Subject: Digital midi servo, 20,000 a year

We supply flyers of model aeroplanes and helicopters, and need a digital midi servo of our own. It moves a control surface to the angle that the receiver commands.

At 6 V it must give 0.54 N m at stall and turn 60 degrees in 0.11 s. The shortest arm in use is 10 mm, so the output shaft also takes 54 N sideways. It must hold 0.18 N m through a whole flight without overheating, and follow at least 60 degrees each way from centre. Lost motion at the output may be 1.5 degrees at most. People turn the arm by hand on the bench, so the ends of travel must bear the full stall torque.

It drops into existing trays, 3 mm thick, with a cut-out of 30 x 13.5 mm and one mounting point at each end, 35 mm apart, for the usual 4 mm rubber grommets. We have 25 mm below the mounting face and 14 mm above it, output included. It may weigh 26 g without its lead.

The arms have a 25-tooth V spline, 5.9 mm over the tips, 5.4 mm at the roots and 4 mm deep, with an M2.5 screw. The receiver has three 0.64 mm square pins at 2.54 mm pitch, supplies 4.8 to 6 V and sends pulses of 1 to 2 ms at 50 Hz. The lead must survive a 20 N pull. Flying is in dry weather, so we ask for no waterproofing.

We aim at a works cost of 18 euros. The maker builds small precision devices and assembles them by hand. Its gear hobs are too coarse for teeth that fit a servo of this size, and it cannot hone a bore under 3 mm.

# The design

**What the arm and the tray demand**

The output must turn at 60/0.11 = 545 degrees a second, or 91 rpm. On a 10 mm arm, 0.54 N m is 54 N, and that force acts at the top of the spline. The 13.5 mm cut-out allows a body 13 mm wide, and 0.8 mm cover walls leave 11.4 mm for the gears. Width is therefore the hardest limit. A body 29 mm long fits the other way.

**Fitting a 201:1 train into 11.4 mm**

| Choice | Taken | Rejected, and why |
|---|---|---|
| Reduction | Four spur stages | Three stages need about 5.9:1 each. A 10-tooth pinion then meets a 59-tooth wheel, 11.8 mm across at its pitch circle even at module 0.2. |
| Middle gears | Stacked on two pins | A third axis cannot stand beside the others, since a 9.8 mm wheel leaves 0.8 mm a side. In line it adds about 6 mm of length, which the body lacks. |
| Motor | Upright | Lying lengthwise, body and shaft take 16 mm of length instead of 12, and the first mesh becomes a right-angle one. |
| Case | Aluminium middle and bottom cover, glass-filled nylon deck and top cover | All aluminium doubles the 3 g of deck and top cover and brings the servo to about 28 g. All nylon spreads the motor's heat poorly. |
| Last gears | Steel | On plastic teeth, 103 N over 3 mm width and module 0.3 is 114 MPa before any tooth-form factor. |

The stages are 10:46, 13:47, 10:38 and 11:35. Modules grow with the load: 0.2, 0.2, 0.25 and 0.3. All axes lie on the middle line. Gear 1 sits low and gear 3 high on a 1.5 mm pin, with gear 2 on a 1 mm pin. Gear 2 is a hat, because its pin stands on a tower over the motor pinion, only 0.4 mm from the motor's axis.

**Torque, speed and heat at the output**

I choose a coreless motor, 12 x 13 mm. Its rotor has no iron, so it is light and does not cog around centre. It costs more than an iron-cored one.

- Stall: 4.2 mN m x 201 x 0.72 = 0.61 N m at 6 V. The 72% assumes molybdenum disulphide grease. The winding could pull 5.0 mN m, or 0.72 N m at the output, so the controller holds it to 1.9 A to spare the output teeth.
- Speed: 25,500 rpm / 201, less a tenth for grease drag, is 114 rpm, or 60 degrees in 88 ms. The rotor weighs 0.7 g; taken wholly at the cup's outer radius, its inertia is 0.7 x 4.7² = 15.5 g mm². The run-up from rest then costs 15.5 g mm² x 2,670 rad/s / 5.0 mN m = 8 ms and braking about 4 ms, which makes 0.10 s. A winding for 20,400 rpm takes 0.11 s at full speed alone, so this one has a fifth fewer turns of thicker wire. It draws more current for the same torque.
- Holding 0.18 N m: (0.57 A)² x 2.4 ohms = 0.8 W in the winding.

The motor is bonded into the aluminium case with heat-conducting adhesive. The case has about 82 x 13.6 = 1,100 mm² of outer face. At 10 W/m²K that face alone would run some 70 K above the air, so the bottom cover is aluminium too: its 650 mm² or so bring the rise down to about 46 K. Copper at 80 °C has 23% more resistance, which makes it 57 K. The metal cover weighs 0.8 g more than a nylon one. It is painted black to radiate, and a film on its floor insulates it from the motor's tags, 0.3 mm above. The board rests on its tongues by bare edges, clear of copper.

In still air of 25 °C, 57 K makes 82 °C. The controller cuts the holding current from 85 °C, and motor, potentiometer and board parts are ordered for that temperature. In air above about 28 °C the top cover and moving air must carry a share. After 2 s at stall the controller cuts the current to 0.57 A, which holds 0.18 N m. Those 2 s add 60 K to the winding, so above 50 °C the controller allows only 0.5 s, and the winding itself is ordered for 125 °C.

**A shaft that makes way for a wheel**

The last mesh carries 0.54 N m / 5.25 mm = 103 N along the pitch circle, or 109 N on the flank. The bearings' centres are 8.3 mm apart. In the worst direction the lower one, 4 x 8 x 2, takes 109 x 6.0/8.3 + 54 x 5.5/8.3 = 115 N, against 140 N static. With the arm's force reversed, the upper one, 6 x 10 x 3, takes 109 x 2.3/8.3 + 54 x 13.8/8.3 = 120 N. These loads belong to 0.54 N m; at the calculated 0.61 N m the lower bearing takes 130 N, only 7% under its rating.

Wheel 3 reaches under the 6 mm journal. The shaft is therefore necked to 3.6 mm, which leaves 0.2 mm to the wheel's tips. At stall the neck sees 16 x 540/(π x 3.6³) = 59 MPa of shear. The side forces add about 280 N mm of bending, or 61 MPa.

A lug on the output gear meets two flat posts in the top cover at 90 degrees each way. It bears on 1.94 x 1.55 mm at a mean radius of 4.4 mm: 123 N, or 41 MPa. The controller commands 80 degrees at most, so only a hand reaches the stops.

**One deck for all centres**

The gear deck locates the motor, both pins, the lower bearing and the potentiometer, so one moulding sets the lower end of every axis. The top cover holds the pins' upper ends and the upper bearing.

The potentiometer sits under the output shaft and reads it directly. A nylon key joins them. Crush ribs take up its slack in turning, while it slides up and down, so arm forces go to the bearings.

**Pieces, at 20,000 a year**

| Piece | Material | Process, and what it asks |
|---|---|---|
| Top cover, gear deck | PA6-GF30 | Injection moulded: draft, cored sections; pin sockets reamed afterwards |
| Bottom cover | Aluminium A380 | Die cast: draft; lead's notch milled and screw holes drilled afterwards, then painted black |
| Middle case | Aluminium 6063-T6 | Extruded, sawn, bored, tapped, anodised: one section over its whole height, with work only from the ends |
| Output gear | Stainless steel 420 | Metal injection moulded; bearing seats turned, thread tapped; teeth induction hardened |
| Gears 1, 2, 3 | 16MnCr5 | Metal injection moulded in one piece each; bores reamed, then case-hardened |
| Motor pinion | Brass C360 | Drawn pinion wire, drilled, parted off and reamed |
| Key | PA6 | Injection moulded |
| Grommet | NBR | Rubber moulded |
| Label, insulating film, insulating pad | PET, PET, foam | Die-cut |
| Board | FR4 | Etched and assembled, four layers |

The hobs are too coarse, and cutting each small tooth singly would not suit 18 euros. Moulding spreads the tool cost over the volume. With no honing under 3 mm, the gear bores are reamed before hardening and gauged after it. The extrusion gives the case its bay without milling it from solid.

The motor, potentiometer, bearings, pins, screws and plug are bought. The motor and potentiometer are built to order.

**Lead and wires**

The flat three-wire lead leaves at the output end. The bottom cover squeezes its grommet by 0.5 mm against a 2.4 mm case wall. Three wires with a service loop run to the potentiometer and two to the motor. None crosses a moving joint.

**Building and opening it**

1. Press the pins into the deck, drop on gear 1, then press on the lower bearing, which overhangs it.
2. Screw on the potentiometer, fit key and pad, and screw on the motor with its pinion.
3. Bond the motor into the case and let the adhesive set.
4. Solder the wires outside the case; fit board, grommet and the bottom cover with its film.
5. Add gear 2, then lower gear 3 and the output gear together, already in mesh.
6. Fit the top cover and its four screws. Press in the upper bearing last, then add the label.

Four screws give access to gears 2 and 3 and the output gear. Gear 1 needs the lower bearing pulled. The motor is bonded in and is not a service part.

**Check against the brief**

| Target | Verdict |
|---|---|
| 0.54 N m at 6 V | To be tested; 0.61 calculated. Output tooth roots are estimated at 640 MPa |
| 60 degrees in 0.11 s | To be tested; 0.10 calculated, with run-up and braking |
| 54 N sideways | Not yet shown: the lower bearing takes 115 N of its 140 N static, but 130 N at 0.61 N m. The current limit must be set from the measured torque; both bearings and both nylon seats to be tested |
| 0.18 N m held | Doubtful: 82 °C calculated in still air of 25 °C, and the controller cuts the current from 85 °C. To be tested in summer air; heat is the main risk |
| 60 degrees each way | Met: 80 |
| Lost motion 1.5 degrees | To be tested; estimated 0.9 |
| Stall torque on the stops | To be tested; 41 MPa calculated on the posts, or 46 MPa at 0.61 N m |
| Tray 30 x 13.5, mounts at 35 | Met: 29 x 13. The lead's boot adds 2 mm, so the servo tips in lead end first |
| 25 below, 14 above | Met: 22 and 12.5 |
| 26 g | Not yet shown: 25 g calculated, with a bare board in the model. Its components, solder and the grease must be added up, and a servo weighed |
| Spline, screw, plug, supply, pulses | Met; on 4.8 V stall falls to about 0.58 N m |
| 20 N on the lead | To be tested; estimated 25 N |
| Dry use | Met; shaft and seams have no seals |
| 20,000 a year | Met in the choice of processes: moulds, a casting die and an extrusion |
| 18 euros | Not costed; moulded gears, the extruded case and plain gear bores serve it. Bought parts, tools and hand assembly must be costed before release |

There is no current shunt. The controller works the current out from its duty and the shaft's speed, which saves parts but is less direct. A shorted bridge could overheat the lead, so the board has a slow 2 A chip fuse in its plus line. It bears the 1.6 A that the lead carries at stall on 6 V, or 1.8 A on 4.8 V, and a short blows it before the 3 A wires suffer. Whether it outlasts hard reversals is to be tested. The upper bearing could creep in its plain nylon seat; the stop posts would then hold the output gear down.

**Heat is still open**

By these sums the servo may not hold 0.18 N m through a whole flight in still air above 28 °C. They also leave out how much hotter the winding runs than the case, which is still to be worked out. Either the motor must give more torque per watt, or the top cover must shed heat as well, within the 26 g. The test in summer air holds up the release of the model that follows.

design.py (build123d, millimetres) builds the pieces and their assembly, and ends with product, the parts list, where each made piece names the folder of its shop programs. Its other words: bodies: what moves as one, the first standing still; joins: how the copies of a body hold; joints: a tree, each at 0 in the pose drawn; flexible: thin and springy; stops: copies that meet at the end of a range; couples: gears, screws, belts and cables; cables: drawn only; order: each copy with the way it comes from, and how far; show: about six seconds of the product at work; in_place: wound, tied or threaded where it sits; yearly: how many are made in a year; spec: the ratings, loads, sizes and flows of such a product; drives: what moves each axis; tools: tool points with their payload; tolerances: datums, sizes and fits that matter, by piece. Part 1 of 2:

FILE: design.py
"""Digital midi servo: coreless motor, four metal spur stages, potentiometer and control board in a four-part case."""
import math
from collections import namedtuple

from build123d import *


# Body: x across, y along toward the lead, z up. Names that end in _Z are heights above the underside.
LENGTH, WIDTH, CORNER = 29, 13, 1
CASE_Z, DECK_Z, COVER_Z, BOSS_Z = 3.4, 17, 20.5, 30.5
SIDE_WALL, END_WALL, FLOOR = 0.8, 1, 1
DRAFT, EDGE, LEAD_IN, DRILL_POINT = 0.5, 0.25, 0.15, 0.3
LIP_T, LIP_H, LIP_PLAY, CASE_PLAY = 0.8, 0.7, 0.05, 0.1  # locating lips, their play a side in the top cover and in the case

# Screws M1.4, cross recess
SCREW_X, SCREW_Y = 5, 12.8
SCREW_D, SCREW_PITCH, TAP_DRILL, SCREW_HOLE = 1.4, 0.3, 1.1, 1.6
HEAD_D, HEAD_H, RECESS_R = 2.2, 0.8, 1.45
LOW_SEAT_Z, HIGH_SEAT_Z = 27.1, 29.5
WIDE_HEAD_D, WIDE_HEAD_H = 2.5, 0.5  # low, wide heads of the hidden screws: 19 MPa on the nylon at 0.015 N m
BOTTOM_X, BOTTOM_Y, BOTTOM_SEAT_D, BOTTOM_SEAT_Z = 4.7, 12.7, 2.7, 0.6
LOW_SCREW, HIGH_SCREW, BOTTOM_SCREW, MOTOR_SCREW, POT_SCREW = 14, 16, 6, 3, 4  # lengths
POST_R, THREAD_DEPTH, TAP_DRILL_DEPTH = 1.65, 4.5, 5.5  # corner posts
CORNERS, BOTTOM_CORNERS = ([(sx * x, sy * y) for sy in (-1, 1) for sx in (-1, 1)] for x, y in ((SCREW_X, SCREW_Y), (BOTTOM_X, BOTTOM_Y)))

# Top cover. Tab holes take the 4 mm rubber grommets of midi servos; frame cut-out 30 x 13.5
TAB_Z, TAB_T, TAB_SPAN, TAB_CORNER = 22, 2, 39, 1.8
MOUNT_PITCH, MOUNT_HOLE, MOUNT_SLOT = 35, 4.1, 3.3
RIB_Z, RIB_W, RIB_L, RIB_LEAN = 25.8, 1.35, 3.2, 8
ROOF_Z, BOSS_R, BOSS_BLEND, COVER_DRAFT, COVER_EDGE = 28.4, 7, 4, 1, 0.35
HUMP_Z, HUMP_TOP, HUMP_FOOT, HUMP_KNEE_Y, HUMP_TOE_Y, HUMP_BLEND, HUMP_EDGE = 29.9, 8.2, 12, -2.4, -11.2, 12, 1
HUMP_SLOPE = math.degrees(math.atan2(HUMP_Z - ROOF_Z, HUMP_KNEE_Y - HUMP_TOE_Y))
LABEL_FROM, LABEL_L, LABEL_FOOT, LABEL_TOP, LABEL_CORNER = 0.6, 7.1, 10.7, 7.7, 0.9
LABEL_T, LABEL_GAP, LABEL_RECESS = 0.1, 0.2, 0.15
CEILING_Z, LEDGE_HOLE, LEDGE_RELIEF, SOCKET_BOSS = 26.6, 6.8, 8.8, 3
CORING_Y, CORING_L, SEAT_WALL, LEDGE_STEP, COVER_HOLE = -10.8, 14.5, 1.2, 0.1, 1.75

# Gear train, 201 : 1; each pinion is shifted out by what its wheel is shifted in, and its teeth are topped to keep a land.
# Teeth are thinned for backlash: 0.04 a mesh in the first two stages, 0.03 in the third, 0.025 in the last
Gear = namedtuple("Gear", "module teeth shift addendum thinned")
MOTOR_PINION, WHEEL_1 = Gear(0.2, 10, 0.4, 0.9, 0.01), Gear(0.2, 46, -0.4, 1, 0.03)
PINION_1, WHEEL_2 = Gear(0.2, 13, 0.4, 0.9, 0.01), Gear(0.2, 47, -0.4, 1, 0.03)
PINION_2, WHEEL_3 = Gear(0.25, 10, 0.4, 0.9, 0.01), Gear(0.25, 38, -0.4, 1, 0.02)
PINION_3, OUTPUT_WHEEL = Gear(0.3, 11, 0.4, 0.9, 0.015), Gear(0.3, 35, -0.4, 1, 0.01)
PRESSURE_ANGLE, DEDENDUM, TIP_ROOM = 20, 1.25, 0.2
ROOT_FILLET = 0.38  # in modules, as on the basic rack of ISO 53


def centres(a, b):
    return a.module * (a.teeth + b.teeth) / 2


def tip_d(gear):
    return gear.module * (gear.teeth + 2 * (gear.shift + gear.addendum))


def root_d(gear):
    return gear.module * (gear.teeth + 2 * (gear.shift - DEDENDUM))


OUTPUT_Y = 7.3
MIDDLE_Y = OUTPUT_Y - centres(PINION_3, OUTPUT_WHEEL)
END_Y = MIDDLE_Y - centres(PINION_2, WHEEL_3)
MOTOR_Y = MIDDLE_Y - centres(MOTOR_PINION, WHEEL_1)

# The motor's face lies under the case's rim, against a pad of the deck that deepens the middle pin's socket
MOTOR_Z, MOTOR_PAD_D, WEB_NOTCH_W = 16.5, 11.7, 3.6

# Hardened pins, pressed into the deck, and the compound gears that run on them. With the teeth, their fits leave 0.9 degrees of play at the spline
MIDDLE_PIN, MIDDLE_PIN_L, MIDDLE_PIN_Z = 1.5, 12.4, MOTOR_Z
END_PIN, END_PIN_L, END_PIN_Z = 1, 7.8, 20.5
RUNNING, SOCKET_PLAY, SOCKET_LEAD_IN, END_PLAY, THRUST_H = 0.015, 0.005, 0.25, 0.1, 0.15
PIN_PRESS, PINION_PRESS, SLIDING = 0.012, 0.004, 0.01  # interference of the pins in the deck and of the motor's pinion; play of both bearings on the output gear
BOSS_PRESS, RING_PRESS, PILOT_PLAY = 0.04, 0.07, 0.04  # interference of the bearings in deck and cover; play of the motor's and potentiometer's pilots
MIDDLE_BOSS_Z, TOWER_Z = 18.5, 22.1
GEAR_1_Z, GEAR_1_H, WHEEL_1_W, PINION_1_H = MIDDLE_BOSS_Z + END_PLAY, 2.8, 0.8, 2.65
GEAR_2_Z, GEAR_2_H, WHEEL_2_W = 20, 6.5, 1
GEAR_3_Z, GEAR_3_H, WHEEL_3_W = GEAR_1_Z + GEAR_1_H + END_PLAY, 5, 1.5
HAT_D, HAT_BORE, HAT_TOP, HUB_D = 7.2, 5.7, 1.2, 3.2
MOTOR_PINION_Z, MOTOR_PINION_L = 17.7, 1.8

# Sockets of the pins: y, diameter, height of the mouth, depth
DECK_SOCKETS = [(MIDDLE_Y, MIDDLE_PIN - PIN_PRESS, MIDDLE_BOSS_Z, MIDDLE_BOSS_Z - MIDDLE_PIN_Z + END_PLAY), (END_Y, END_PIN - PIN_PRESS, TOWER_Z, TOWER_Z - END_PIN_Z)]
COVER_SOCKETS = [(y, d + SOCKET_PLAY, CEILING_Z, top + END_PLAY - CEILING_Z)
                 for y, d, top in ((MIDDLE_Y, MIDDLE_PIN, MIDDLE_PIN_Z + MIDDLE_PIN_L), (END_Y, END_PIN, END_PIN_Z + END_PIN_L))]

# Output gear. The spline is the V serration of 25-tooth servo horns (Futaba pattern, 5.9 over the tips, 5.4 at the roots), with their M2.5 screw
SPLINE_TEETH, SPLINE_D, SPLINE_ROOT, SPLINE_LAND, SPLINE_GAP = 25, 5.9, 5.4, 0.15, 0.1
SPLINE_L, SPLINE_CHAMFER, SPLINE_RUN_OUT = 4, 0.4, 0.3
HORN_THREAD, HORN_PITCH, HORN_DEPTH, HORN_DRILL, HORN_DRILL_DEPTH = 2.5, 0.45, 4.5, 2.05, 6
OUTPUT_Z, SKIRT_D, TEETH_Z, TEETH_W, SHAFT_PLAY = 19.7, 9.3, 21.5, 3, 0.1  # the shaft has end play between its bearings
NECK_D, NECK_R, COLLAR_D, COLLAR_H, RING_RELIEF, RELIEF_H = 3.6, 0.3, 6.4, 0.8, 6.8, 0.2  # wheel 3 passes the neck
LUG_W, LUG_Z, STOP_TEETH = 2, 26.3, (7, 11)  # the wheel is solid between these teeth, under the stop lug
STOP_POST, STOP_POST_Z, TRAVEL = 2.6, 24.75, 90

# The key is pushed on the potentiometer's shaft, whose flat two crush ribs grip. It slides up and down in the output gear's pocket, on four crush ribs that leave no slack in turning
KEY_L, KEY_W, KEY_H, KEY_CORNER = 4.2, 2.8, 1.4, 0.5
KEY_PRESS, FLAT_RIB_X, FLAT_CRUSH = 0.01, 0.35, 0.05
KEY_PLAY, KEY_ROOM, KEY_RIB_R, KEY_RIB_X, KEY_CRUSH = 0.06, 0.3, 0.3, 1.5, 0.015  # play a side; room over it
KEY_END_ROOM = 0.5  # takes the vestige of the key's gate

# Ball bearings MR106ZZ (shielded) and MR84 (open; 140 N static, 115 N at stall): bore, outside, width, over the inner ring, inside the outer ring, ball circle, ball
Bearing = namedtuple("Bearing", "bore outside width inner outer track ball")
UPPER = Bearing(6, 10, 3, 6.8, 9.1, 7.8, 1.2)
LOWER = Bearing(4, 8, 2, 5.1, 6.9, 6, 1.2)
UPPER_Z = BOSS_Z - UPPER.width
KEY_Z, COLLAR_Z = OUTPUT_Z + LOWER.width + RELIEF_H, UPPER_Z - SHAFT_PLAY

# Bands of the fits, under and over the size as drawn; the pins' sockets are placed from the bearing's seat, within this zone
SEAT_BAND, SPIGOT_BAND, PILOT_BAND, KEY_BAND = [-0.05, 0.045], [-0.04, 0.035], [-0.035, 0.035], [-0.045, 0.02]
JOURNAL_BAND, RECESS_BAND, BORE_BAND, PIN_ZONE = [-0.02, 0.003], [-0.01, 0.015], [-0.008, 0.008], 0.04

# Middle case, an extrusion with shallow flutes
FLUTE_W, FLUTE_DEPTH, SIDE_FLUTES, END_FLUTE = 0.65, 0.15, (8.7, 10.7), 2.45
CASE_WALL, WEB_R, SEAT_RAW, SEAT_D, INNER_R, POST_CORNER = 1.2, 6.8, 10.6, 12, 0.4, 1.2
LEAD_WALL = 2.4  # the end wall is the upper jaw of the lead's clamp
SHOULDER_X, SHOULDER_Y, SHOULDER_L, SHOULDER_Z, TONGUE_T = 4.6, 6.3, 4, 6.9, 0.8  # the board lies on the bottom cover's tongues, 0.2 under the shoulders

# Coreless motor, built to order
MOTOR_D, MOTOR_L, NOSE_D, NOSE_H, SHAFT_D, SHAFT_L = 11.95, 13, 3, 0.6, 1, 3
CAP_D, CAP_H, TAG_X, TAG_H, MOTOR_HOLE_X, MOTOR_FRONT = 10.4, 0.9, 3.2, 1.3, 4, 2
MAGNET_D, CUP_BORE, CUP_D, CAN_BORE, CUP_L = 7.6, 8, 9.4, 9.8, 9.4  # the magnet is N42SH, magnetised across; the can's wall carries its flux

# Gear deck
TOWER_D, TOWER_TOP_D, TOWER_STEP_Z, TOWER_ROOM_Z = 5.2, 2.8, 21, 19.7
PEDESTAL_D, DECK_RIB, DECK_RIB_Z, SPIGOT_H, SIDE_LIP_Y, SIDE_LIP_L = 4.9, 0.8, 19.4, 1.9, 9.7, 2

# Potentiometer, built to order; its shaft floats by twice the output gear's end play
POT_D, POT_H, POT_BUSH, POT_BUSH_H, POT_SHAFT, POT_FLAT, POT_HOLE, POT_FLOAT = 8.6, 3, 3.2, 0.7, 1.4, 1, 1.8, 2 * SHAFT_PLAY
EAR_X, EAR_Y, EAR_D, EAR_T, EAR_PILOT = 3.6, -4.6, 3, 1.5, 1.15
POT_TAG_X, POT_TAG_Y, POT_TAG_H, POT_PITCH = 2.7, 1.8, 0.8, 1.2
PAD_D, PAD_T, PAD_Y = 4.4, 2.5, -2.3  # the board's capacitor squeezes the foam pad by a quarter
FILM_W, FILM_L, FILM_T = 8.4, 21, 0.1  # on the metal bottom cover's floor, 0.2 under the motor's tags

# Board and its wire holes
BOARD_Z, BOARD_T, BOARD_PLAY, BOARD_FROM = 5.9, 0.8, 0.15, 0.9
LEAD_HOLE_Y, LEAD_HOLE_PITCH, POT_HOLE_X, MOTOR_WIRE_X, MOTOR_WIRE_Y = 8.1, 1.5, 3.4, 4, 2.2
LEAD_DRILL, WIRE_DRILL = 0.7, 0.5  # for the stripped cores, 0.55 and 0.25 across
LOOP_X, LOOP_R, LOOP_BEND = -2.2, 2.1, 1.6  # service loop of the potentiometer's wires

# Lead, grommet and plug. The plug is the three-way servo plug (JR pattern) for 0.64 square pins at 2.54
WIRE_D, MOTOR_WIRE, POT_WIRE = 1.3, 0.7, 0.5
NOTCH_W, NOTCH_Z, GROMMET_SQUEEZE, GRIP_RIB, GRIP_RIB_R = 5.6, FLOOR, 0.5, 0.15, 0.3  # the clamp holds the lead with about 25 N
FLANGE_W, FLANGE_T, FLANGE_Z, BOOT_W, BOOT_H, BOOT_L = 6.4, 1, 4.6, 6.6, 3, 2
LEAD_Z = (NOTCH_Z + CASE_Z) / 2
PLUG_L, PLUG_W, PLUG_T, PLUG_PITCH, PLUG_BEVEL = 14, 7.9, 2.6, 2.54, 0.4
CONTACT_X, CONTACT_W, PLUG_NOSE, PLUG_PIN, LATCH_X, LATCH_L = 3, 1.7, 1, 0.64, 7.7, 6
PLUG_AT, PLUG_HEADING, PLUG_LEAN = (23.8, 28.9), 127, 21
TIE_AT, TIE_HEADING, TIE_L, TIE_W, TIE_T, TIE_TAIL = (25.5, 22.6), 55, 7.8, 3, 0.2, 24

BASE = (Align.CENTER, Align.CENTER, Align.MIN)
HANGING = (Align.CENTER, Align.CENTER, Align.MAX)
UPWARD = Rotation(180, 0, 0)  # for holes that enter from below


# ---------------------------------------------------------------- shared sketches
def outline():
    with BuildSketch() as sketch:
        RectangleRounded(LENGTH, WIDTH, CORNER, rotation=90)
    return sketch.sketch


def corner_squares(reach, radius=None):
    """A square in each corner of the body that reaches so far inward of its screw."""
    with BuildSketch() as sketch:
        with Locations(*[(x + math.copysign(reach, x), y + math.copysign(reach, y)) for x, y in CORNERS]):
            RectangleRounded(4 * reach, 4 * reach, radius or reach)
    return sketch.sketch


def room(side_wall, end_wall, post_corner=POST_R, lead_wall=None):
    """The inside of a case part, between its walls and corner posts."""
    near, far = end_wall - LENGTH / 2, LENGTH / 2 - (lead_wall or end_wall)
    with BuildSketch() as sketch:
        with Locations((0, (near + far) / 2)):
            Rectangle(WIDTH - 2 * side_wall, far - near)
        add(corner_squares(POST_R, post_corner), mode=Mode.SUBTRACT)
        on_walls = [v for v in sketch.vertices() if abs(v.X) > WIDTH / 2 - side_wall - 0.01 or not near + 0.01 < v.Y < far - 0.01]
        fillet(on_walls, INNER_R)
    return sketch.sketch


def at_height(sketch, z):
    return Pos(0, 0, z) * sketch


def flank(gear):
    """Radius and half angle of a tooth at both ends of its root fillet, and at the foot, middle and tip of its involute."""
    alpha = math.radians(PRESSURE_ANGLE)
    pitch = gear.module * gear.teeth / 2
    base, root, tip = pitch * math.cos(alpha), root_d(gear) / 2, tip_d(gear) / 2
    thick = gear.module * (math.pi / 2 + 2 * gear.shift * math.tan(alpha)) - gear.thinned
    involute = lambda a: math.tan(a) - a
    half = lambda r: thick / (2 * pitch) + involute(alpha) - involute(math.acos(min(base / r, 1)))
    spread = math.asin(ROOT_FILLET * gear.module / (root + ROOT_FILLET * gear.module))
    blend = (root + ROOT_FILLET * gear.module) * math.cos(spread)
    foot = max(base, blend)
    radii = ([blend] if blend < foot else []) + [foot, (2 * foot + tip) / 3, tip]
    return [(root, math.degrees(half(blend) + spread))] + [(r, math.degrees(half(r))) for r in radii]


def polar(radius, degrees):
    return radius * math.cos(math.radians(degrees)), radius * math.sin(math.radians(degrees))


def teeth(gear):
    """Section of a spur gear with a tooth on +x."""
    side, step = flank(gear), 360 / gear.teeth
    (root, root_half), (tip, _) = side[0], side[-1]
    up, down = ([polar(r, way * a) for r, a in side] for way in (-1, 1))
    with BuildLine() as tooth:
        for way, points in ((1, up), (-1, down)):
            RadiusArc(*points[:2], way * ROOT_FILLET * gear.module)
            ThreePointArc(*points[-3:])
            if len(points) > 4:
                Line(*points[1:3])
        ThreePointArc(up[-1], (tip, 0), down[-1])
        ThreePointArc(down[0], polar(root, step / 2), polar(root, step - root_half))
    with BuildSketch() as sketch:
        make_face([edge.rotate(Axis.Z, k * step) for k in range(gear.teeth) for edge in tooth.edges()])
    return sketch.sketch


def serration():
    """Section of the spline."""
    step = 360 / SPLINE_TEETH
    land, gap = math.degrees(SPLINE_LAND / SPLINE_D), math.degrees(SPLINE_GAP / SPLINE_ROOT)
    tooth = [(SPLINE_ROOT, gap - step / 2), (SPLINE_D, -land), (SPLINE_D, land), (SPLINE_ROOT, step / 2 - gap)]
    with BuildSketch() as sketch:
        Polygon(*[polar(d / 2, k * step + angle) for k in range(SPLINE_TEETH) for d, angle in tooth], align=None)
    return sketch.sketch


def turned(profile):
    """Half section (radius, height) of a round piece."""
    with BuildSketch(Plane.XZ) as sketch:
        Polygon(*profile, align=None)
    return sketch.sketch


def end_chamfer(across, top, size=LEAD_IN):
    """Half section of what a chamfer takes off the upper ends of teeth."""
    return turned([(across / 2 - size, top), (across / 2 + size, top), (across / 2 + size, top - 2 * size)])


def socket(d, depth, stock=0.0, lead_in=LEAD_IN):
    """A reamed hole down from z = 0, with its lead-in and drill point; with stock, as it is moulded."""
    r = d / 2 - stock
    with BuildPart() as hole:
        revolve(turned([(0, 0), (d / 2 + lead_in, 0), (r, -lead_in - stock), (r, -depth), (0, -depth - DRILL_POINT * 2 * r)]), Axis.Z)
    return hole.part


# ---------------------------------------------------------------- case
def slope_plane():
    """The sloping roof, from its toe upward."""
    return Plane((0, HUMP_TOE_Y, ROOF_Z - COVER_Z), x_dir=(1, 0, 0), z_dir=(0, *polar(1, 90 + HUMP_SLOPE)))


def label_outline(grow=0.0):
    with BuildSketch() as sketch:
        foot, top, near, far = LABEL_FOOT / 2 + grow, LABEL_TOP / 2 + grow, LABEL_FROM - grow, LABEL_FROM + LABEL_L + grow
        Polygon((-foot, near), (foot, near), (top, far), (-top, far), align=None)
        fillet(sketch.vertices(), LABEL_CORNER + grow)
    return sketch.sketch


def make_top_cover(stock=0.0):
    """With stock, as it is moulded, before the pins' sockets are reamed."""
    tab, roof, boss, hump, ceiling = (z - COVER_Z for z in (TAB_Z, ROOF_Z, BOSS_Z, HUMP_Z, CEILING_Z))
    with BuildPart() as tabs:
        with BuildSketch(Plane.XY.offset(tab)):
            RectangleRounded(WIDTH, TAB_SPAN, TAB_CORNER)
        extrude(amount=RIB_Z - TAB_Z, taper=COVER_DRAFT)
        with BuildSketch(Plane.XY.offset(tab + TAB_T)):
            Rectangle(WIDTH - 2 * RIB_W, 2 * TAB_SPAN)
        extrude(amount=RIB_Z - TAB_Z, taper=-2 * DRAFT, mode=Mode.SUBTRACT)
        with BuildSketch(Plane.XY.offset(tab + TAB_T)):
            with GridLocations(0, LENGTH + 2 * RIB_L + WIDTH, 1, 2):
                Rectangle(2 * WIDTH, WIDTH)
        extrude(amount=RIB_Z - TAB_Z, taper=-RIB_LEAN, mode=Mode.SUBTRACT)
        with BuildSketch(Plane.XY.offset(tab)):
            with GridLocations(0, MOUNT_PITCH, 1, 2):
                Circle(MOUNT_HOLE / 2)
            with GridLocations(0, MOUNT_PITCH + MOUNT_HOLE, 1, 2):
                Rectangle(MOUNT_SLOT, MOUNT_HOLE)
        extrude(amount=TAB_T + EDGE, taper=-DRAFT, mode=Mode.SUBTRACT)
        fillet(tabs.edges().group_by(Axis.Z)[-1], EDGE)
        upper = tabs.edges().filter_by_position(Axis.Z, tab + TAB_T - 0.01, tab + TAB_T + 0.01)
        fillet([edge for edge in upper if abs(edge.center().X) < MOUNT_HOLE / 2 or abs(edge.center().Y) > LENGTH / 2 + RIB_L + 0.1], EDGE)
    with BuildPart() as gear_roof:
        with BuildSketch(Plane.YZ) as side:
            Polygon((HUMP_TOE_Y, roof), (OUTPUT_Y, roof), (OUTPUT_Y, hump), (HUMP_KNEE_Y, hump), align=None)
            fillet(side.vertices().group_by(Axis.Y)[-1].sort_by(Axis.X)[0], HUMP_BLEND)
        extrude(amount=WIDTH, both=True)
        with BuildSketch(Plane.XZ) as front:
            Polygon((-HUMP_FOOT / 2, roof), (HUMP_FOOT / 2, roof), (HUMP_TOP / 2, hump), (-HUMP_TOP / 2, hump), align=None)
            fillet(front.vertices().group_by(Axis.Y)[-1], HUMP_EDGE)
        extrude(amount=LENGTH, both=True, mode=Mode.INTERSECT)
    with BuildPart() as bearing_boss:
        with BuildSketch(Plane.XY.offset(tab)) as plan:
            with Locations((0, OUTPUT_Y)):
                Circle(BOSS_R)
                Rectangle(2 * BOSS_R, LENGTH, align=(Align.CENTER, Align.MIN))
            add(outline(), mode=Mode.INTERSECT)
            fillet([v for v in plan.vertices() if v.Y < OUTPUT_Y and abs(v.X) > WIDTH / 2 - 0.01], BOSS_BLEND)
        extrude(amount=boss - tab, taper=COVER_DRAFT)
        fillet(bearing_boss.edges().group_by(Axis.Z)[-1], COVER_EDGE)
    with BuildPart() as gear_room:
        extrude(room(SIDE_WALL, END_WALL), amount=ceiling)
        draft(gear_room.faces().filter_by(Axis.Z, reverse=True), Plane.XY, DRAFT)
    with BuildPart() as cover:
        extrude(at_height(outline(), tab), amount=roof - tab, taper=COVER_DRAFT)
        fillet(cover.edges().group_by(Axis.Z)[-1], COVER_EDGE)
        extrude(outline(), amount=tab)
        add([tabs.part, bearing_boss.part, gear_roof.part])
        extrude(slope_plane() * label_outline(LABEL_GAP), amount=LABEL_RECESS, both=True, mode=Mode.SUBTRACT)
        for recess in corner_squares(RECESS_R).faces():
            seat = HIGH_SEAT_Z if recess.center().Y > 0 else LOW_SEAT_Z
            extrude(at_height(recess, seat - COVER_Z), amount=2, taper=-2 * DRAFT, mode=Mode.SUBTRACT)

        # gear room, with a cored roof, two socket bosses and two stop posts
        add(gear_room.part, mode=Mode.SUBTRACT)
        with BuildSketch(Plane.XY.offset(ceiling)):
            with Locations((0, CORING_Y)):
                RectangleRounded(WIDTH - 2 * END_WALL, CORING_L, INNER_R, align=(Align.CENTER, Align.MIN))
            with Locations((0, OUTPUT_Y)):
                Circle(UPPER.outside / 2 + SEAT_WALL, mode=Mode.SUBTRACT)
            with Locations((0, MIDDLE_Y), (0, END_Y)):
                Circle(SOCKET_BOSS / 2, mode=Mode.SUBTRACT)
        extrude(amount=roof - FLOOR - ceiling, mode=Mode.SUBTRACT)
        with BuildSketch(Plane.XY.offset(STOP_POST_Z - COVER_Z)):  # each post meets the lug with a flat face, and backs on the side wall
            with Locations((0, OUTPUT_Y - LUG_W / 2)):
                Rectangle(WIDTH - SIDE_WALL, STOP_POST, align=(Align.CENTER, Align.MAX))
                Rectangle(LEDGE_HOLE, STOP_POST, align=(Align.CENTER, Align.MAX), mode=Mode.SUBTRACT)
            with Locations((0, MIDDLE_Y)):
                Circle(tip_d(WHEEL_3) / 2 + TIP_ROOM, mode=Mode.SUBTRACT)
        extrude(amount=CEILING_Z - STOP_POST_Z)

        # bearing seat; its ledge bears the outer ring only
        seat, ledge = (UPPER.outside - RING_PRESS) / 2, UPPER_Z - COVER_Z
        with Locations((0, OUTPUT_Y, 0)):
            add(revolve(turned([(0, 0), (LEDGE_HOLE / 2, 0), (LEDGE_HOLE / 2, ledge - LEDGE_STEP), (LEDGE_RELIEF / 2, ledge - LEDGE_STEP), (LEDGE_RELIEF / 2, ledge),
                                (seat, ledge), (seat, boss - LEAD_IN), (seat + LEAD_IN, boss), (0, boss)]), Axis.Z, mode=Mode.PRIVATE), mode=Mode.SUBTRACT)
        for y, d, z, depth in COVER_SOCKETS:
            add(Pos(0, y, z - COVER_Z) * UPWARD * socket(d, depth, stock, SOCKET_LEAD_IN), mode=Mode.SUBTRACT)
        with BuildSketch():
            with Locations(*CORNERS):
                Circle(COVER_HOLE / 2)
        extrude(amount=boss, taper=DRAFT, mode=Mode.SUBTRACT)
    return cover.part


def make_label():
    with BuildPart() as label:
        extrude(label_outline(), amount=LABEL_T)
    return label.part


def lip(y, play):
    """Enters between two corner posts, against the end wall at y."""
    with BuildSketch() as sketch:
        with Locations((0, y - math.copysign(LIP_T / 2 + play, y))):
            RectangleRounded(2 * (SCREW_X - POST_R - play), LIP_T, LIP_T / 2 - 0.02)
    return sketch.sketch


def make_gear_deck(stock=0.0):
    """Carries motor, pins, lower bearing and potentiometer, so that one piece holds all centres. With stock, before its sockets are reamed. Its inside is"""
    high, sweep = COVER_Z - DECK_Z, tip_d(WHEEL_1) / 2 + TIP_ROOM
    up = lambda z: z - DECK_Z - FLOOR
    floor = Plane.XY.offset(FLOOR)
    with BuildPart() as standing:
        for y, d, top in ((END_Y, TOWER_D, TOWER_STEP_Z), (END_Y, TOWER_TOP_D, TOWER_Z), (OUTPUT_Y, PEDESTAL_D, OUTPUT_Z)):
            with BuildSketch(floor):
                with Locations((0, y)):
                    Circle(d / 2)
            extrude(amount=up(top), taper=DRAFT)
        with BuildSketch(floor):  # ribs brace the bearing boss against the last mesh
            with Locations((0, MIDDLE_Y)):
                Circle(sweep + DECK_RIB)
            with Locations((0, MIDDLE_Y + 1)):
                Rectangle(2 * WIDTH, 2 * WIDTH, align=(Align.CENTER, Align.MAX), mode=Mode.SUBTRACT)
            with Locations((0, OUTPUT_Y)):
                Rectangle(DECK_RIB, LENGTH / 2 - OUTPUT_Y - END_WALL, align=(Align.CENTER, Align.MIN))
                Rectangle(WIDTH - SIDE_WALL, DECK_RIB)
        extrude(amount=up(DECK_RIB_Z))
        with BuildSketch(floor):  # room for wheel 1
            with Locations((0, MIDDLE_Y)):
                Circle(sweep)
        extrude(amount=up(TOWER_Z), taper=-DRAFT, mode=Mode.SUBTRACT)
    with BuildPart() as deck:
        extrude(outline(), amount=high, taper=DRAFT)
        extrude(at_height(room(SIDE_WALL + 0.05, END_WALL + LIP_PLAY + LIP_T + 0.05, POST_CORNER / 2), FLOOR), amount=high, taper=-DRAFT, mode=Mode.SUBTRACT)
        add(standing.part)
        for way in (-1, 1):
            extrude(at_height(lip(way * (LENGTH / 2 - END_WALL), LIP_PLAY), high), amount=LIP_H, taper=4 * DRAFT)
        with BuildSketch():  # two lips clock it in the case
            with Locations((0, SIDE_LIP_Y)):
                with GridLocations(WIDTH - 2 * (CASE_WALL + CASE_PLAY) - LIP_T, 0, 2, 1):
                    RectangleRounded(LIP_T, SIDE_LIP_L, EDGE)
        extrude(amount=-LIP_H, taper=4 * DRAFT)
        for y, d in ((MOTOR_Y, MOTOR_PAD_D), (MIDDLE_Y, SOCKET_BOSS)):
            with Locations((0, y)):
                Cylinder(d / 2, DECK_Z - MOTOR_Z, align=HANGING)
        with Locations((0, MIDDLE_Y, FLOOR)):
            Cylinder(SOCKET_BOSS / 2, up(MIDDLE_BOSS_Z), align=BASE)
        with Locations((0, OUTPUT_Y, OUTPUT_Z - DECK_Z)):
            Cylinder((LOWER.bore + BOSS_PRESS) / 2, SPIGOT_H, align=BASE)
        chamfer(deck.edges().filter_by(GeomType.CIRCLE).filter_by(lambda e: abs(e.center().Z - (OUTPUT_Z - DECK_Z + SPIGOT_H)) < 0.01), LEAD_IN)
        with Locations((-EAR_X, OUTPUT_Y + EAR_Y), (EAR_X, OUTPUT_Y + EAR_Y)):
            Cylinder(EAR_D / 2, POT_H - EAR_T, align=HANGING)
            Hole(EAR_PILOT / 2)
        with Locations((0, MOTOR_Y, MOTOR_Z - DECK_Z)):  # pilot for the motor's nose, open toward wheel 1
            Cylinder((NOSE_D + PILOT_PLAY) / 2, TOWER_ROOM_Z - MOTOR_Z, align=BASE, mode=Mode.SUBTRACT)
        with Locations((0, OUTPUT_Y)):
            Cylinder((POT_BUSH + PILOT_PLAY) / 2, POT_BUSH_H + 0.1, align=BASE, mode=Mode.SUBTRACT)
            Hole(POT_HOLE / 2)
        for y, d, z, depth in DECK_SOCKETS:
            add(Pos(0, y, z - DECK_Z) * socket(d, depth, stock), mode=Mode.SUBTRACT)
        with Locations(*CORNERS, (-MOTOR_HOLE_X, MOTOR_Y), (MOTOR_HOLE_X, MOTOR_Y)):
            Hole(SCREW_HOLE / 2)
    return deck.part


def case_section():
    """The extrusion: motor seat, bay for board and potentiometer, shoulders and flutes."""
    with BuildSketch() as bay:
        add(room(CASE_WALL, CASE_WALL, POST_CORNER, LEAD_WALL))
        with Locations((0, MOTOR_Y)):
            Circle(WEB_R, mode=Mode.SUBTRACT)
            Rectangle(WIDTH, LENGTH, align=(Align.CENTER, Align.MAX), mode=Mode.SUBTRACT)
        with Locations((-WIDTH / 2, SHOULDER_Y), (WIDTH / 2, SHOULDER_Y)):
            RectangleRounded(WIDTH - 2 * SHOULDER_X, SHOULDER_L, INNER_R, mode=Mode.SUBTRACT)
        fillet(bay.vertices().group_by(Axis.Y)[0], INNER_R)
    with BuildSketch() as section:
        add(outline())
        add(bay.sketch, mode=Mode.SUBTRACT)
        with Locations((0, MOTOR_Y)):
            Circle(SEAT_RAW / 2, mode=Mode.SUBTRACT)
        with Locations((0, CASE_WALL - LENGTH / 2)):
            RectangleRounded(2 * (SCREW_X - POST_R), LENGTH / 2 + MOTOR_Y, INNER_R, align=(Align.CENTER, Align.MIN), mode=Mode.SUBTRACT)
        for y in SIDE_FLUTES:
            with GridLocations(WIDTH, 2 * y, 2, 2):
                Rectangle(2 * FLUTE_DEPTH, FLUTE_W, mode=Mode.SUBTRACT)
        with GridLocations(2 * END_FLUTE, LENGTH, 2, 2):
            Rectangle(FLUTE_W, 2 * FLUTE_DEPTH, mode=Mode.SUBTRACT)
    return section.sketch


def make_middle_case():
    high = DECK_Z - CASE_Z
    with BuildPart() as case:
        extrude(case_section(), amount=high)
        with Locations((0, MOTOR_Y, high)):  # motor's seat
            CounterSinkHole(SEAT_D / 2, SEAT_D / 2 + LEAD_IN, counter_sink_angle=90)
        with Locations((0, MIDDLE_Y, high)):  # the web is notched for the middle pin's boss
            Box(WEB_NOTCH_W, 2 * SOCKET_BOSS, DECK_Z - MOTOR_Z + END_PLAY, align=HANGING, mode=Mode.SUBTRACT)
        with BuildSketch():  # the shoulders are cut back for the board
            with Locations((0, SHOULDER_Y)):
                Rectangle(WIDTH - 2 * CASE_WALL, SHOULDER_L + 1)
        extrude(amount=SHOULDER_Z - CASE_Z, mode=Mode.SUBTRACT)
        for end, corners in ((Pos(0, 0, high), CORNERS), (UPWARD, BOTTOM_CORNERS)):
            with Locations(end):
                with Locations(*corners):
                    CounterBoreHole(TAP_DRILL / 2, SCREW_D / 2, THREAD_DEPTH, TAP_DRILL_DEPTH)
    return case.part


def make_bottom_cover():
    with BuildPart() as cover:
        extrude(at_height(outline(), CASE_Z), amount=-CASE_Z, taper=2 * DRAFT)
        fillet(cover.edges().group_by(Axis.Z)[0], LEAD_IN)
        # screw recesses, room, tongues, lip and notch
        with Locations(*BOTTOM_CORNERS):
            Cylinder(BOTTOM_SEAT_D / 2, BOTTOM_SEAT_Z, align=BASE, mode=Mode.SUBTRACT)
        extrude(at_height(room(FLOOR, CASE_WALL, POST_CORNER, LEAD_WALL), CASE_Z), amount=FLOOR - CASE_Z, taper=2 * DRAFT, mode=Mode.SUBTRACT)
        tongues = WIDTH - 2 * (CASE_WALL + CASE_PLAY) - TONGUE_T
        with BuildSketch(Plane.XY.offset(CASE_Z)):  # tongues enter the case and carry the board by its bare edges
            with Locations((-tongues / 2, SHOULDER_Y), (tongues / 2, SHOULDER_Y)):
                RectangleRounded(TONGUE_T, SHOULDER_L, EDGE)
        extrude(amount=BOARD_Z - CASE_Z, taper=2 * DRAFT)
        with BuildSketch(Plane.XY.offset(FLOOR)):
            with Locations((-tongues / 2 - EDGE, SHOULDER_Y), (tongues / 2 + EDGE, SHOULDER_Y)):
                Rectangle(TONGUE_T + 2 * EDGE + 0.1, SHOULDER_L + 0.1)
        extrude(amount=CASE_Z - FLOOR, taper=2 * DRAFT)
        extrude(at_height(lip(CASE_WALL - LENGTH / 2, CASE_PLAY), CASE_Z), amount=LIP_H, taper=4 * DRAFT)
        with BuildSketch(Plane.XY.offset(FLOOR)):
            with Locations((0, CASE_WALL - LENGTH / 2 + CASE_PLAY + LIP_T + 0.05)):
                Rectangle(2 * (SCREW_X - POST_R) + 0.2, LIP_T + 0.3, align=(Align.CENTER, Align.MAX))
        extrude(amount=CASE_Z - FLOOR, taper=2 * DRAFT)
        with Locations((0, LENGTH / 2, NOTCH_Z)):  # its floor is the lower jaw of the lead's clamp
            Box(NOTCH_W, 2 * (LEAD_WALL + LIP_PLAY), CASE_Z - NOTCH_Z, align=BASE, mode=Mode.SUBTRACT)
        with Locations(*BOTTOM_CORNERS):
            Hole(SCREW_HOLE / 2)
    return cover.part


def make_grommet():
    """The bottom cover squeezes its neck against the case's end wall, so that two pairs of ribs bite into the flat lead, and its flange stands up behind that wall.
    The boot is short and low, to pass a frame's cut-out. Its origin is on the case's outer face"""
    neck = LEAD_WALL + 2 * LIP_PLAY
    with BuildPart() as grommet:
        with BuildSketch(Plane.XZ):
            RectangleRounded(BOOT_W, BOOT_H, 0.6)
        with BuildSketch(Plane.XZ.offset(-BOOT_L)):
            RectangleRounded(NOTCH_W, BOOT_H, 1.4)
        loft()
        with BuildSketch(Plane.XZ):
            Rectangle(NOTCH_W, CASE_Z - NOTCH_Z + GROMMET_SQUEEZE)
        extrude(amount=neck)
        with BuildSketch(Plane.XZ.offset(neck)):
            with Locations((0, (NOTCH_Z + FLANGE_Z) / 2 - LEAD_Z)):
                RectangleRounded(FLANGE_W, FLANGE_Z - NOTCH_Z, 0.3)
        extrude(amount=FLANGE_T)
        add(lead_slot(), mode=Mode.SUBTRACT)
    return grommet.part


def lead_slot():
    """The lead's way through the grommet, less the ribs."""
    with BuildPart() as slot:
        with BuildSketch(Plane.XZ.offset(-BOOT_L)):
            SlotOverall(3 * WIRE_D, WIRE_D)
        extrude(amount=BOOT_L + LEAD_WALL + 2 * LIP_PLAY + FLANGE_T)
        with BuildSketch(Plane.YZ):
            with Locations((-LEAD_WALL / 2, 0)):
                with GridLocations(LEAD_WALL / 2, WIRE_D + 2 * (GRIP_RIB_R - GRIP_RIB), 2, 2):
                    Circle(GRIP_RIB_R)
        extrude(amount=NOTCH_W / 2, both=True, mode=Mode.SUBTRACT)
    return slot.part


# ---------------------------------------------------------------- gear train
def make_motor_pinion():
    with BuildPart() as pinion:
        extrude(teeth(MOTOR_PINION), amount=MOTOR_PINION_L)
        revolve(end_chamfer(tip_d(MOTOR_PINION), MOTOR_PINION_L), Axis.Z, mode=Mode.SUBTRACT)
        Hole((SHAFT_D - PINION_PRESS) / 2)
    return pinion.part


def make_gear_1(bore=MIDDLE_PIN + RUNNING):
    with BuildPart() as gear:
        extrude(teeth(WHEEL_1), amount=WHEEL_1_W)
        extrude(teeth(PINION_1), amount=PINION_1_H)
        revolve(end_chamfer(tip_d(PINION_1), PINION_1_H), Axis.Z, mode=Mode.SUBTRACT)
        Cylinder(root_d(PINION_1) / 2 - 0.02, GEAR_1_H, align=BASE)
        with Locations(UPWARD):
            CounterSinkHole(bore / 2, MIDDLE_PIN / 2 + LEAD_IN, counter_sink_angle=90)
    return gear.part


def make_gear_2(bore=END_PIN + RUNNING):
    """A hat: its toothed brim reaches down round the deck's tower."""
    crown = TOWER_Z + END_PLAY - GEAR_2_Z
    with BuildPart() as gear:
        extrude(teeth(WHEEL_2), amount=WHEEL_2_W)
        with BuildSketch():
            Circle(HAT_D / 2)
        extrude(amount=crown + HAT_TOP, taper=2 * DRAFT)
        fillet(gear.edges().group_by(Axis.Z)[-1], 2 * EDGE)
        extrude(teeth(PINION_2), amount=GEAR_2_H)
        revolve(end_chamfer(tip_d(PINION_2), GEAR_2_H), Axis.Z, mode=Mode.SUBTRACT)
        with BuildSketch():
            Circle(HAT_BORE / 2)
        extrude(amount=crown, taper=2 * DRAFT, mode=Mode.SUBTRACT)
        with Locations(Pos(0, 0, crown) * UPWARD):
            CounterSinkHole(bore / 2, END_PIN / 2 + LEAD_IN, counter_sink_angle=90)
    return gear.part


def make_gear_3(bore=MIDDLE_PIN + RUNNING):
    with BuildPart() as gear:
        extrude(at_height(teeth(WHEEL_3), GEAR_3_H - THRUST_H), amount=-WHEEL_3_W)
        extrude(teeth(PINION_3), amount=GEAR_3_H - THRUST_H)
        with Locations((0, 0, GEAR_3_H)):
            Cylinder(HUB_D / 2, THRUST_H, align=HANGING)
        with Locations(UPWARD):
            CounterSinkHole(bore / 2, MIDDLE_PIN / 2 + LEAD_IN, counter_sink_angle=90)
    return gear.part


def make_output_gear(stock=0.0):
    """With stock, the blank as it is sintered: both bearing seats are still to be turned, and it has no thread."""
    low, face, shoulder, boss = (z - OUTPUT_Z for z in (TEETH_Z, TEETH_Z + TEETH_W, COLLAR_Z, BOSS_Z))
    top, collar, rim = boss + SPLINE_L, shoulder - COLLAR_H, tip_d(OUTPUT_WHEEL) / 2
    journal, recess = (UPPER.bore - SLIDING) / 2 + stock, (LOWER.outside + SLIDING) / 2 - stock
    with BuildPart() as gear:
        extrude(at_height(serration(), boss), amount=SPLINE_L)
        revolve(end_chamfer(SPLINE_D, top, SPLINE_CHAMFER), Axis.Z, mode=Mode.SUBTRACT)
        with BuildSketch(Plane.XY.offset(low)):
            Polygon((0, 0), *[polar(2 * rim, k * 360 / OUTPUT_WHEEL.teeth) for k in STOP_TEETH], align=None)
            Circle(rim, mode=Mode.INTERSECT)
            add(teeth(OUTPUT_WHEEL))
        extrude(amount=TEETH_W)
        with BuildSketch(Plane.XZ) as shaft:  # skirt, neck, collar, journal and the spline's run-out
            Polygon((0, 0), (SKIRT_D / 2, 0), (SKIRT_D / 2, face), (NECK_D / 2, face), (NECK_D / 2, collar), (COLLAR_D / 2, collar), (COLLAR_D / 2, shoulder + stock), (journal, shoulder + stock),
                    (journal, boss), (SPLINE_ROOT / 2 - 0.05, boss + SPLINE_RUN_OUT), (0, boss + SPLINE_RUN_OUT), align=None)
            fillet(shaft.vertices().filter_by(lambda v: abs(v.X - NECK_D / 2) < 0.01), NECK_R)
        revolve(axis=Axis.Z)
        for reach, high in ((rim, LUG_Z - OUTPUT_Z), (COLLAR_D / 2, collar)):  # the stop lug is a rib from the neck to the rim
            with BuildSketch(Plane.XY.offset(face)):
                Rectangle(LUG_W, 2 * rim, align=(Align.CENTER, Align.MIN))
                Circle(reach, mode=Mode.INTERSECT)
            extrude(amount=high - face)
        revolve(turned([(0, 0), (recess + LEAD_IN, 0), (recess, LEAD_IN), (recess, LOWER.width - stock), (RING_RELIEF / 2, LOWER.width - stock), (RING_RELIEF / 2, LOWER.width + RELIEF_H),
                        (0, LOWER.width + RELIEF_H)]), Axis.Z, mode=Mode.SUBTRACT)
        with BuildSketch(Plane.XY.offset(KEY_Z - OUTPUT_Z)):
            RectangleRounded(KEY_L + 2 * KEY_END_ROOM, KEY_W + 2 * KEY_PLAY, KEY_CORNER)
        extrude(amount=KEY_H + KEY_ROOM, mode=Mode.SUBTRACT)
        with Locations((0, 0, top)):
            CounterSinkHole(HORN_DRILL / 2 - stock, HORN_THREAD / 2 + LEAD_IN, HORN_DRILL_DEPTH, 90)
            if not stock:
                Hole(HORN_THREAD / 2, HORN_DEPTH)
    return gear.part


def make_key():
    """Turns the potentiometer and insulates it, and passes no push or pull on to it."""
    with BuildPart() as key:
        with BuildSketch():
            RectangleRounded(KEY_L, KEY_W, KEY_CORNER)
        extrude(amount=KEY_H)
        chamfer(key.edges().group_by(Axis.Z)[-1], EDGE)
        with BuildSketch():
            with GridLocations(2 * KEY_RIB_X, KEY_W + 2 * (KEY_PLAY + KEY_CRUSH - KEY_RIB_R), 2, 2):
                Circle(KEY_RIB_R)
        extrude(amount=KEY_H - 2 * EDGE)
        with BuildSketch():  # the hole for the flatted shaft
            Circle((POT_SHAFT - KEY_PRESS) / 2)
            with Locations((0, POT_FLAT - POT_SHAFT / 2 + KEY_PLAY)):
                Rectangle(2 * POT_SHAFT, POT_SHAFT, align=(Align.CENTER, Align.MIN), mode=Mode.SUBTRACT)
            with Locations((0, POT_FLAT - POT_SHAFT / 2 - FLAT_CRUSH + KEY_RIB_R)):
                with GridLocations(2 * FLAT_RIB_X, 0, 2, 1):
                    Circle(KEY_RIB_R, mode=Mode.SUBTRACT)
        extrude(amount=KEY_H, mode=Mode.SUBTRACT)
        Cone(POT_SHAFT / 2 + LEAD_IN, 0, POT_SHAFT / 2 + LEAD_IN, align=BASE, mode=Mode.SUBTRACT)
    return key.part


# ---------------------------------------------------------------- board
def board_outline():
    with BuildSketch() as sketch:
        with Locations((0, BOARD_FROM)):
            Rectangle(WIDTH - 2 * (CASE_WALL + BOARD_PLAY), LENGTH / 2 - LEAD_WALL - BOARD_PLAY - BOARD_FROM, align=(Align.CENTER, Align.MIN))
        add(corner_squares(POST_R + BOARD_PLAY, POST_CORNER + BOARD_PLAY), mode=Mode.SUBTRACT)
        with Locations((0, MOTOR_Y)):
            Circle(WEB_R + BOARD_PLAY, mode=Mode.SUBTRACT)
    return sketch.sketch


LEAD_HOLES = [(k * LEAD_HOLE_PITCH, LEAD_HOLE_Y) for k in (-1, 0, 1)]  # signal, plus, ground
POT_HOLES = [(POT_HOLE_X, OUTPUT_Y + POT_TAG_Y + k * POT_PITCH) for k in (-1, 0, 1)]  # 3.3 V, wiper, ground
MOTOR_HOLES = [(k * MOTOR_WIRE_X, MOTOR_WIRE_Y) for k in (-1, 1)]


def make_board():
    with BuildPart() as board:
        extrude(board_outline(), amount=BOARD_T)
        with Locations(*LEAD_HOLES):
            Hole(LEAD_DRILL / 2)
        with Locations(*POT_HOLES, *MOTOR_HOLES):
            Hole(WIRE_DRILL / 2)
    return board.part


def make_insulating_pad():
    """Foam on the potentiometer's back: it insulates, and holds the board down on its tongues."""
    with BuildPart() as pad:
        Cylinder(PAD_D / 2, PAD_T, align=BASE)
    return pad.part


def make_insulating_film():
    """Lies on the bottom cover's floor, under the motor's tags and the board."""
    with BuildPart() as film:
        Box(FILM_W, FILM_L, FILM_T, align=BASE)
    return film.part


# ---------------------------------------------------------------- bought parts
def make_motor():
    """Can with its fixed magnet, end cap and two solder tags; the origin is on its face"""
    with BuildPart() as motor:
        Cylinder(MOTOR_D / 2, MOTOR_L, align=HANGING)
        chamfer(motor.edges().filter_by(GeomType.CIRCLE), 0.3)
        Cylinder(NOSE_D / 2, NOSE_H, align=BASE)
        with Locations((0, 0, -MOTOR_L)):
            Cylinder(CAP_D / 2, CAP_H, align=HANGING)
        with Locations((-TAG_X, 0, -MOTOR_L - CAP_H), (TAG_X, 0, -MOTOR_L - CAP_H)):
            Box(1, 0.2, TAG_H, align=HANGING)
        gap = -MOTOR_FRONT - CUP_L
        revolve(turned([(MAGNET_D / 2, -MOTOR_FRONT), (CAN_BORE / 2, -MOTOR_FRONT), (CAN_BORE / 2, gap - 1), (0, gap - 1), (0, NOSE_H), (SHAFT_D / 2 + 0.02, NOSE_H),
                        (SHAFT_D / 2 + 0.02, gap + 0.4), (MAGNET_D / 2, gap + 0.4)]), Axis.Z, mode=Mode.SUBTRACT)
        with Locations((-MOTOR_HOLE_X, 0), (MOTOR_HOLE_X, 0)):
            Cylinder(SCREW_D / 2, MOTOR_FRONT + 0.1, align=HANGING, mode=Mode.SUBTRACT)
    return motor.part


def make_motor_rotor():
    """Self-supporting cup winding on its shaft"""
    rim, foot = -MOTOR_FRONT - 0.4, -MOTOR_FRONT - CUP_L
    with BuildPart() as rotor:
        revolve(turned([(0, SHAFT_L), (SHAFT_D / 2 - 0.1, SHAFT_L), (SHAFT_D / 2, SHAFT_L - 0.1), (SHAFT_D / 2, foot), (CUP_BORE / 2, foot), (CUP_BORE / 2, rim), (CUP_D / 2, rim),
                        (CUP_D / 2, foot - 0.7), (0, foot - 0.7)]), Axis.Z)
    return rotor.part


def make_potentiometer():
    """Body with pilot bush, two ears and three tags; the origin is on its face"""
    with BuildPart() as pot:
        Cylinder(POT_D / 2, POT_H, align=HANGING)
        Cylinder(POT_BUSH / 2, POT_BUSH_H, align=BASE)
        with BuildSketch(Plane.XY.offset(-POT_H)):
            for way in (-1, 1):
                SlotCenterPoint((way * EAR_X / 2, EAR_Y / 2), (way * EAR_X, EAR_Y), EAR_D)
            with Locations((-EAR_X, EAR_Y), (EAR_X, EAR_Y)):
                Circle(SCREW_HOLE / 2, mode=Mode.SUBTRACT)
        extrude(amount=EAR_T)
        with Locations((POT_TAG_X, POT_TAG_Y, -POT_H)):
            with GridLocations(0, POT_PITCH, 1, 3):
                Box(0.25, 0.5, POT_TAG_H, align=HANGING)
        with Locations((0, 0, POT_BUSH_H)):
            Hole(POT_SHAFT / 2 + 0.02, POT_H)
    return pot.part


def make_potentiometer_shaft():
    key, foot = KEY_Z - DECK_Z, POT_BUSH_H - POT_H + POT_FLOAT
    with BuildPart() as shaft:
        with Locations((0, 0, foot)):
            Cylinder(POT_SHAFT / 2, key + KEY_H - foot, align=BASE)
        chamfer(shaft.edges().group_by(Axis.Z)[-1], LEAD_IN)
        with Locations((0, POT_FLAT - POT_SHAFT / 2, key)):
            Box(2 * POT_SHAFT, POT_SHAFT, KEY_H, align=(Align.CENTER, Align.MIN, Align.MIN), mode=Mode.SUBTRACT)
    return shaft.part


def inner_ring(size):
    with BuildPart() as ring:
        Cylinder(size.inner / 2, size.width, align=BASE)
        Hole(size.bore / 2)
        chamfer(ring.edges().filter_by(GeomType.CIRCLE), 0.08)
        with Locations((0, 0, size.width / 2)):  # raceway
            Torus(size.track / 2, size.ball / 2 + 0.02, mode=Mode.SUBTRACT)
    return ring.part


def outer_ring(size):
    inside, rim, out, w = size.inner / 2 + 0.03, size.outer / 2, size.outside / 2, size.width
    half = [(inside, 0.3), (inside + 0.15, 0.3), (inside + 0.25, 0.1), (rim - 0.35, 0.1), (rim - 0.28, 0.25), (rim - 0.18, 0.08), (rim - 0.08, 0.25), (rim, 0.25), (rim, 0), (out - 0.12, 0), (out, 0.12)]
    with BuildPart() as ring:
        revolve(turned(half + [(r, w - z) for r, z in reversed(half)]), Axis.Z)
        with Locations((0, 0, w / 2)):
            Torus(size.track / 2, size.ball / 2)
    return ring.part


def make_upper_inner_ring():
    return inner_ring(UPPER)


def make_upper_outer_ring():
    return outer_ring(UPPER)


def make_lower_inner_ring():
    return inner_ring(LOWER)


def make_lower_outer_ring():
    """With its open ball set"""
    with BuildPart() as ring:
        Cylinder(LOWER.outside / 2, LOWER.width, align=BASE)
        Hole(LOWER.outer / 2)
        chamfer(ring.edges().filter_by(GeomType.CIRCLE), 0.08)
        with Locations((0, 0, LOWER.width / 2)):
            with PolarLocations(LOWER.track / 2, 9):
                Sphere(LOWER.ball / 2, rotation=(0, 0, 180))
    return ring.part


def pin(d, length):
    with BuildPart() as part:
        Cylinder(d / 2, length, align=BASE)
        chamfer(part.edges().filter_by(GeomType.CIRCLE), 0.1)
    return part.part


def make_middle_pin():
    return pin(MIDDLE_PIN, MIDDLE_PIN_L)


def make_end_pin():
    return pin(END_PIN, END_PIN_L)


def screw(length, head=HEAD_D, high=HEAD_H):
    with BuildPart() as part:
        Cylinder(head / 2, high, align=BASE)
        fillet(part.edges().group_by(Axis.Z)[-1], 0.2)
        Cylinder(SCREW_D / 2, length, align=HANGING)
        chamfer(part.edges().group_by(Axis.Z)[0], 0.15)
        for plane in (Plane.XZ, Plane.YZ):
            with BuildSketch(plane):
                Polygon((-0.8, high), (-0.25, high - 0.65), (0.25, high - 0.65), (0.8, high), align=None)
            extrude(amount=0.17, both=True, mode=Mode.SUBTRACT)
    return part.part


def make_cover_screw_14():
    return screw(LOW_SCREW)


def make_cover_screw_16():
    return screw(HIGH_SCREW)


def make_bottom_screw():
    return screw(BOTTOM_SCREW, WIDE_HEAD_D, WIDE_HEAD_H)


def make_motor_screw():
    return screw(MOTOR_SCREW, WIDE_HEAD_D, WIDE_HEAD_H)


def make_potentiometer_screw():
    return screw(POT_SCREW, WIDE_HEAD_D, WIDE_HEAD_H)

def make_plug():
    """Housing along +x from its wire end, with three contact chambers, latch windows and two keying bevels."""
    with BuildPart() as plug:
        with BuildSketch(Plane.YZ) as section:
            Rectangle(PLUG_T, PLUG_W)
            chamfer(section.vertices().group_by(Axis.X)[-1], PLUG_BEVEL)
        extrude(amount=PLUG_L)
        with BuildSketch(Plane.YZ):
            with GridLocations(0, PLUG_PITCH, 1, 3):
                Rectangle(CONTACT_W, CONTACT_W + 0.2)
        extrude(amount=PLUG_L - PLUG_NOSE, mode=Mode.SUBTRACT)
        with BuildSketch(Plane.YZ.offset(PLUG_L)):
            with GridLocations(0, PLUG_PITCH, 1, 3):
                Rectangle(1, 1)
        extrude(amount=-PLUG_NOSE, mode=Mode.SUBTRACT)
        with BuildSketch(Plane.XZ.offset(PLUG_T / 2)):
            with Locations((LATCH_X, 0)):
                with GridLocations(0, PLUG_PITCH, 1, 3):
                    Rectangle(LATCH_L, 1.6)
                with Locations((-1, 0)):
                    with GridLocations(0, PLUG_PITCH, 1, 3):
                        Rectangle(LATCH_L - 2, 1, mode=Mode.SUBTRACT)
        extrude(amount=-0.5, mode=Mode.SUBTRACT)
    return plug.part


def make_plug_contact():
    """Crimped socket for a 0.64 square pin"""
    length = PLUG_L - PLUG_NOSE - CONTACT_X
    with BuildPart() as contact:
        with BuildSketch(Plane.YZ):
            Rectangle(CONTACT_W, CONTACT_W)
        extrude(amount=length)
        with BuildSketch(Plane.YZ.offset(length)):
            Rectangle(PLUG_PIN, PLUG_PIN)
        extrude(amount=-6, mode=Mode.SUBTRACT)
    return contact.part


def make_twist_tie():
    high = 3 * WIRE_D + 2 * TIE_T + 0.1
    with BuildPart() as tie:
        with BuildSketch(Plane.XZ):
            with Locations((0, high / 2)):
                RectangleRounded(TIE_L + 2 * TIE_T, high, 0.7 + TIE_T)
                RectangleRounded(TIE_L, high - 2 * TIE_T, 0.7, mode=Mode.SUBTRACT)
        extrude(amount=TIE_W / 2, both=True)
        with Locations(Location((-0.6, 0.4, high - TIE_T / 2), (0, 0, TIE_TAIL))):
            Box(TIE_L - 1, TIE_W, 1.5 * TIE_T, align=BASE)
            with Locations((0, 0, 1.5 * TIE_T)):
                Cylinder(0.25, TIE_L - 1, rotation=(0, 90, 0))
    return tie.part


# ---------------------------------------------------------------- places
def meshed(gear, turn, mate, toward):
    """The turn of a mate that lies toward that angle from a gear, so that their teeth interleave."""
    return toward + 180 + 180 / mate.teeth - (turn - toward) * gear.teeth / mate.teeth


TURN_3 = meshed(OUTPUT_WHEEL, 0, PINION_3, -90)
TURN_2 = meshed(WHEEL_3, TURN_3, PINION_2, -90)
TURN_1 = meshed(WHEEL_2, TURN_2, PINION_1, 90)
TURN_MOTOR = meshed(WHEEL_1, TURN_1, MOTOR_PINION, -90)
PLUG_Z = PLUG_W / 2 * math.cos(math.radians(PLUG_LEAN)) + PLUG_T / 2 * math.sin(math.radians(PLUG_LEAN))
PLUG_PLACE = Location((*PLUG_AT, PLUG_Z), (0, 0, PLUG_HEADING)) * Rotation(PLUG_LEAN, 0, 0)

if __name__ == "__main__":
    short_screw, long_screw, bottom_screw, motor_screw, pot_screw = make_cover_screw_14(), make_cover_screw_16(), make_bottom_screw(), make_motor_screw(), make_potentiometer_screw()
    contact = make_plug_contact()
    assembly = Compound(children=[
        Location((0, 0, CASE_Z)) * make_middle_case(),  # Middle case-1
        Location((0, 0, 0)) * make_bottom_cover(),  # Bottom cover-1
        Location((0, 0, FLOOR)) * make_insulating_film(),  # Insulating film-1
        Location((0, 0, DECK_Z)) * make_gear_deck(),  # Gear deck-1
        Location((0, 0, COVER_Z)) * make_top_cover(),  # Top cover-1
        Location((0, 0, COVER_Z)) * Location(slope_plane().offset(-LABEL_RECESS)) * make_label(),  # Label-1
        Location((0, MOTOR_Y, MOTOR_Z)) * make_motor(),  # Motor-1
        Location((0, MOTOR_Y, MOTOR_Z)) * make_motor_rotor(),  # Motor rotor-1
        Location((0, MOTOR_Y, MOTOR_PINION_Z), (0, 0, TURN_MOTOR)) * make_motor_pinion(),  # Motor pinion-1
        Location((0, MIDDLE_Y, MIDDLE_PIN_Z)) * make_middle_pin(),  # Middle pin-1
        Location((0, END_Y, END_PIN_Z)) * make_end_pin(),  # End pin-1
        Location((0, MIDDLE_Y, GEAR_1_Z), (0, 0, TURN_1)) * make_gear_1(),  # Gear 1-1
        Location((0, END_Y, GEAR_2_Z), (0, 0, TURN_2)) * make_gear_2(),  # Gear 2-1
        Location((0, MIDDLE_Y, GEAR_3_Z), (0, 0, TURN_3)) * make_gear_3(),  # Gear 3-1
        Location((0, OUTPUT_Y, OUTPUT_Z)) * make_output_gear(),  # Output gear-1
        Location((0, OUTPUT_Y, KEY_Z)) * make_key(),  # Key-1
        Location((0, OUTPUT_Y, UPPER_Z)) * make_upper_inner_ring(),  # Upper inner ring-1
        Location((0, OUTPUT_Y, UPPER_Z)) * make_upper_outer_ring(),  # Upper outer ring-1
        Location((0, OUTPUT_Y, OUTPUT_Z)) * make_lower_inner_ring(),  # Lower inner ring-1
        Location((0, OUTPUT_Y, OUTPUT_Z)) * make_lower_outer_ring(),  # Lower outer ring-1
        Location((0, OUTPUT_Y, DECK_Z)) * make_potentiometer(),  # Potentiometer-1
        Location((0, OUTPUT_Y, DECK_Z)) * make_potentiometer_shaft(),  # Potentiometer shaft-1
        Location((0, OUTPUT_Y + PAD_Y, DECK_Z - POT_H - PAD_T)) * make_insulating_pad(),  # Insulating pad-1
        Location((0, 0, BOARD_Z)) * make_board(),  # Board-1
        Location((0, LENGTH / 2, LEAD_Z)) * make_grommet(),  # Grommet-1
        *[Location((x, y, LOW_SEAT_Z), (0, 0, 30 + 2 * x)) * short_screw for x, y in CORNERS[:2]],  # Cover screw 14
        *[Location((x, y, HIGH_SEAT_Z), (0, 0, 15)) * long_screw for x, y in CORNERS[2:]],  # Cover screw 16
        *[Location((x, y, BOTTOM_SEAT_Z), (180, 0, 0)) * bottom_screw for x, y in BOTTOM_CORNERS],  # Bottom screw
        *[Location((x, MOTOR_Y, DECK_Z + FLOOR)) * motor_screw for x in (-MOTOR_HOLE_X, MOTOR_HOLE_X)],  # Motor screw
        *[Location((x, OUTPUT_Y + EAR_Y, DECK_Z - POT_H), (180, 0, 0)) * pot_screw for x in (-EAR_X, EAR_X)],  # Potentiometer screw
        PLUG_PLACE * make_plug(),  # Plug-1
        *[PLUG_PLACE * Location((CONTACT_X, 0, k * PLUG_PITCH)) * contact for k in (1, 0, -1)],  # Plug contact
        Location((*TIE_AT, 0), (0, 0, TIE_HEADING)) * make_twist_tie(),  # Twist tie-1
    ])
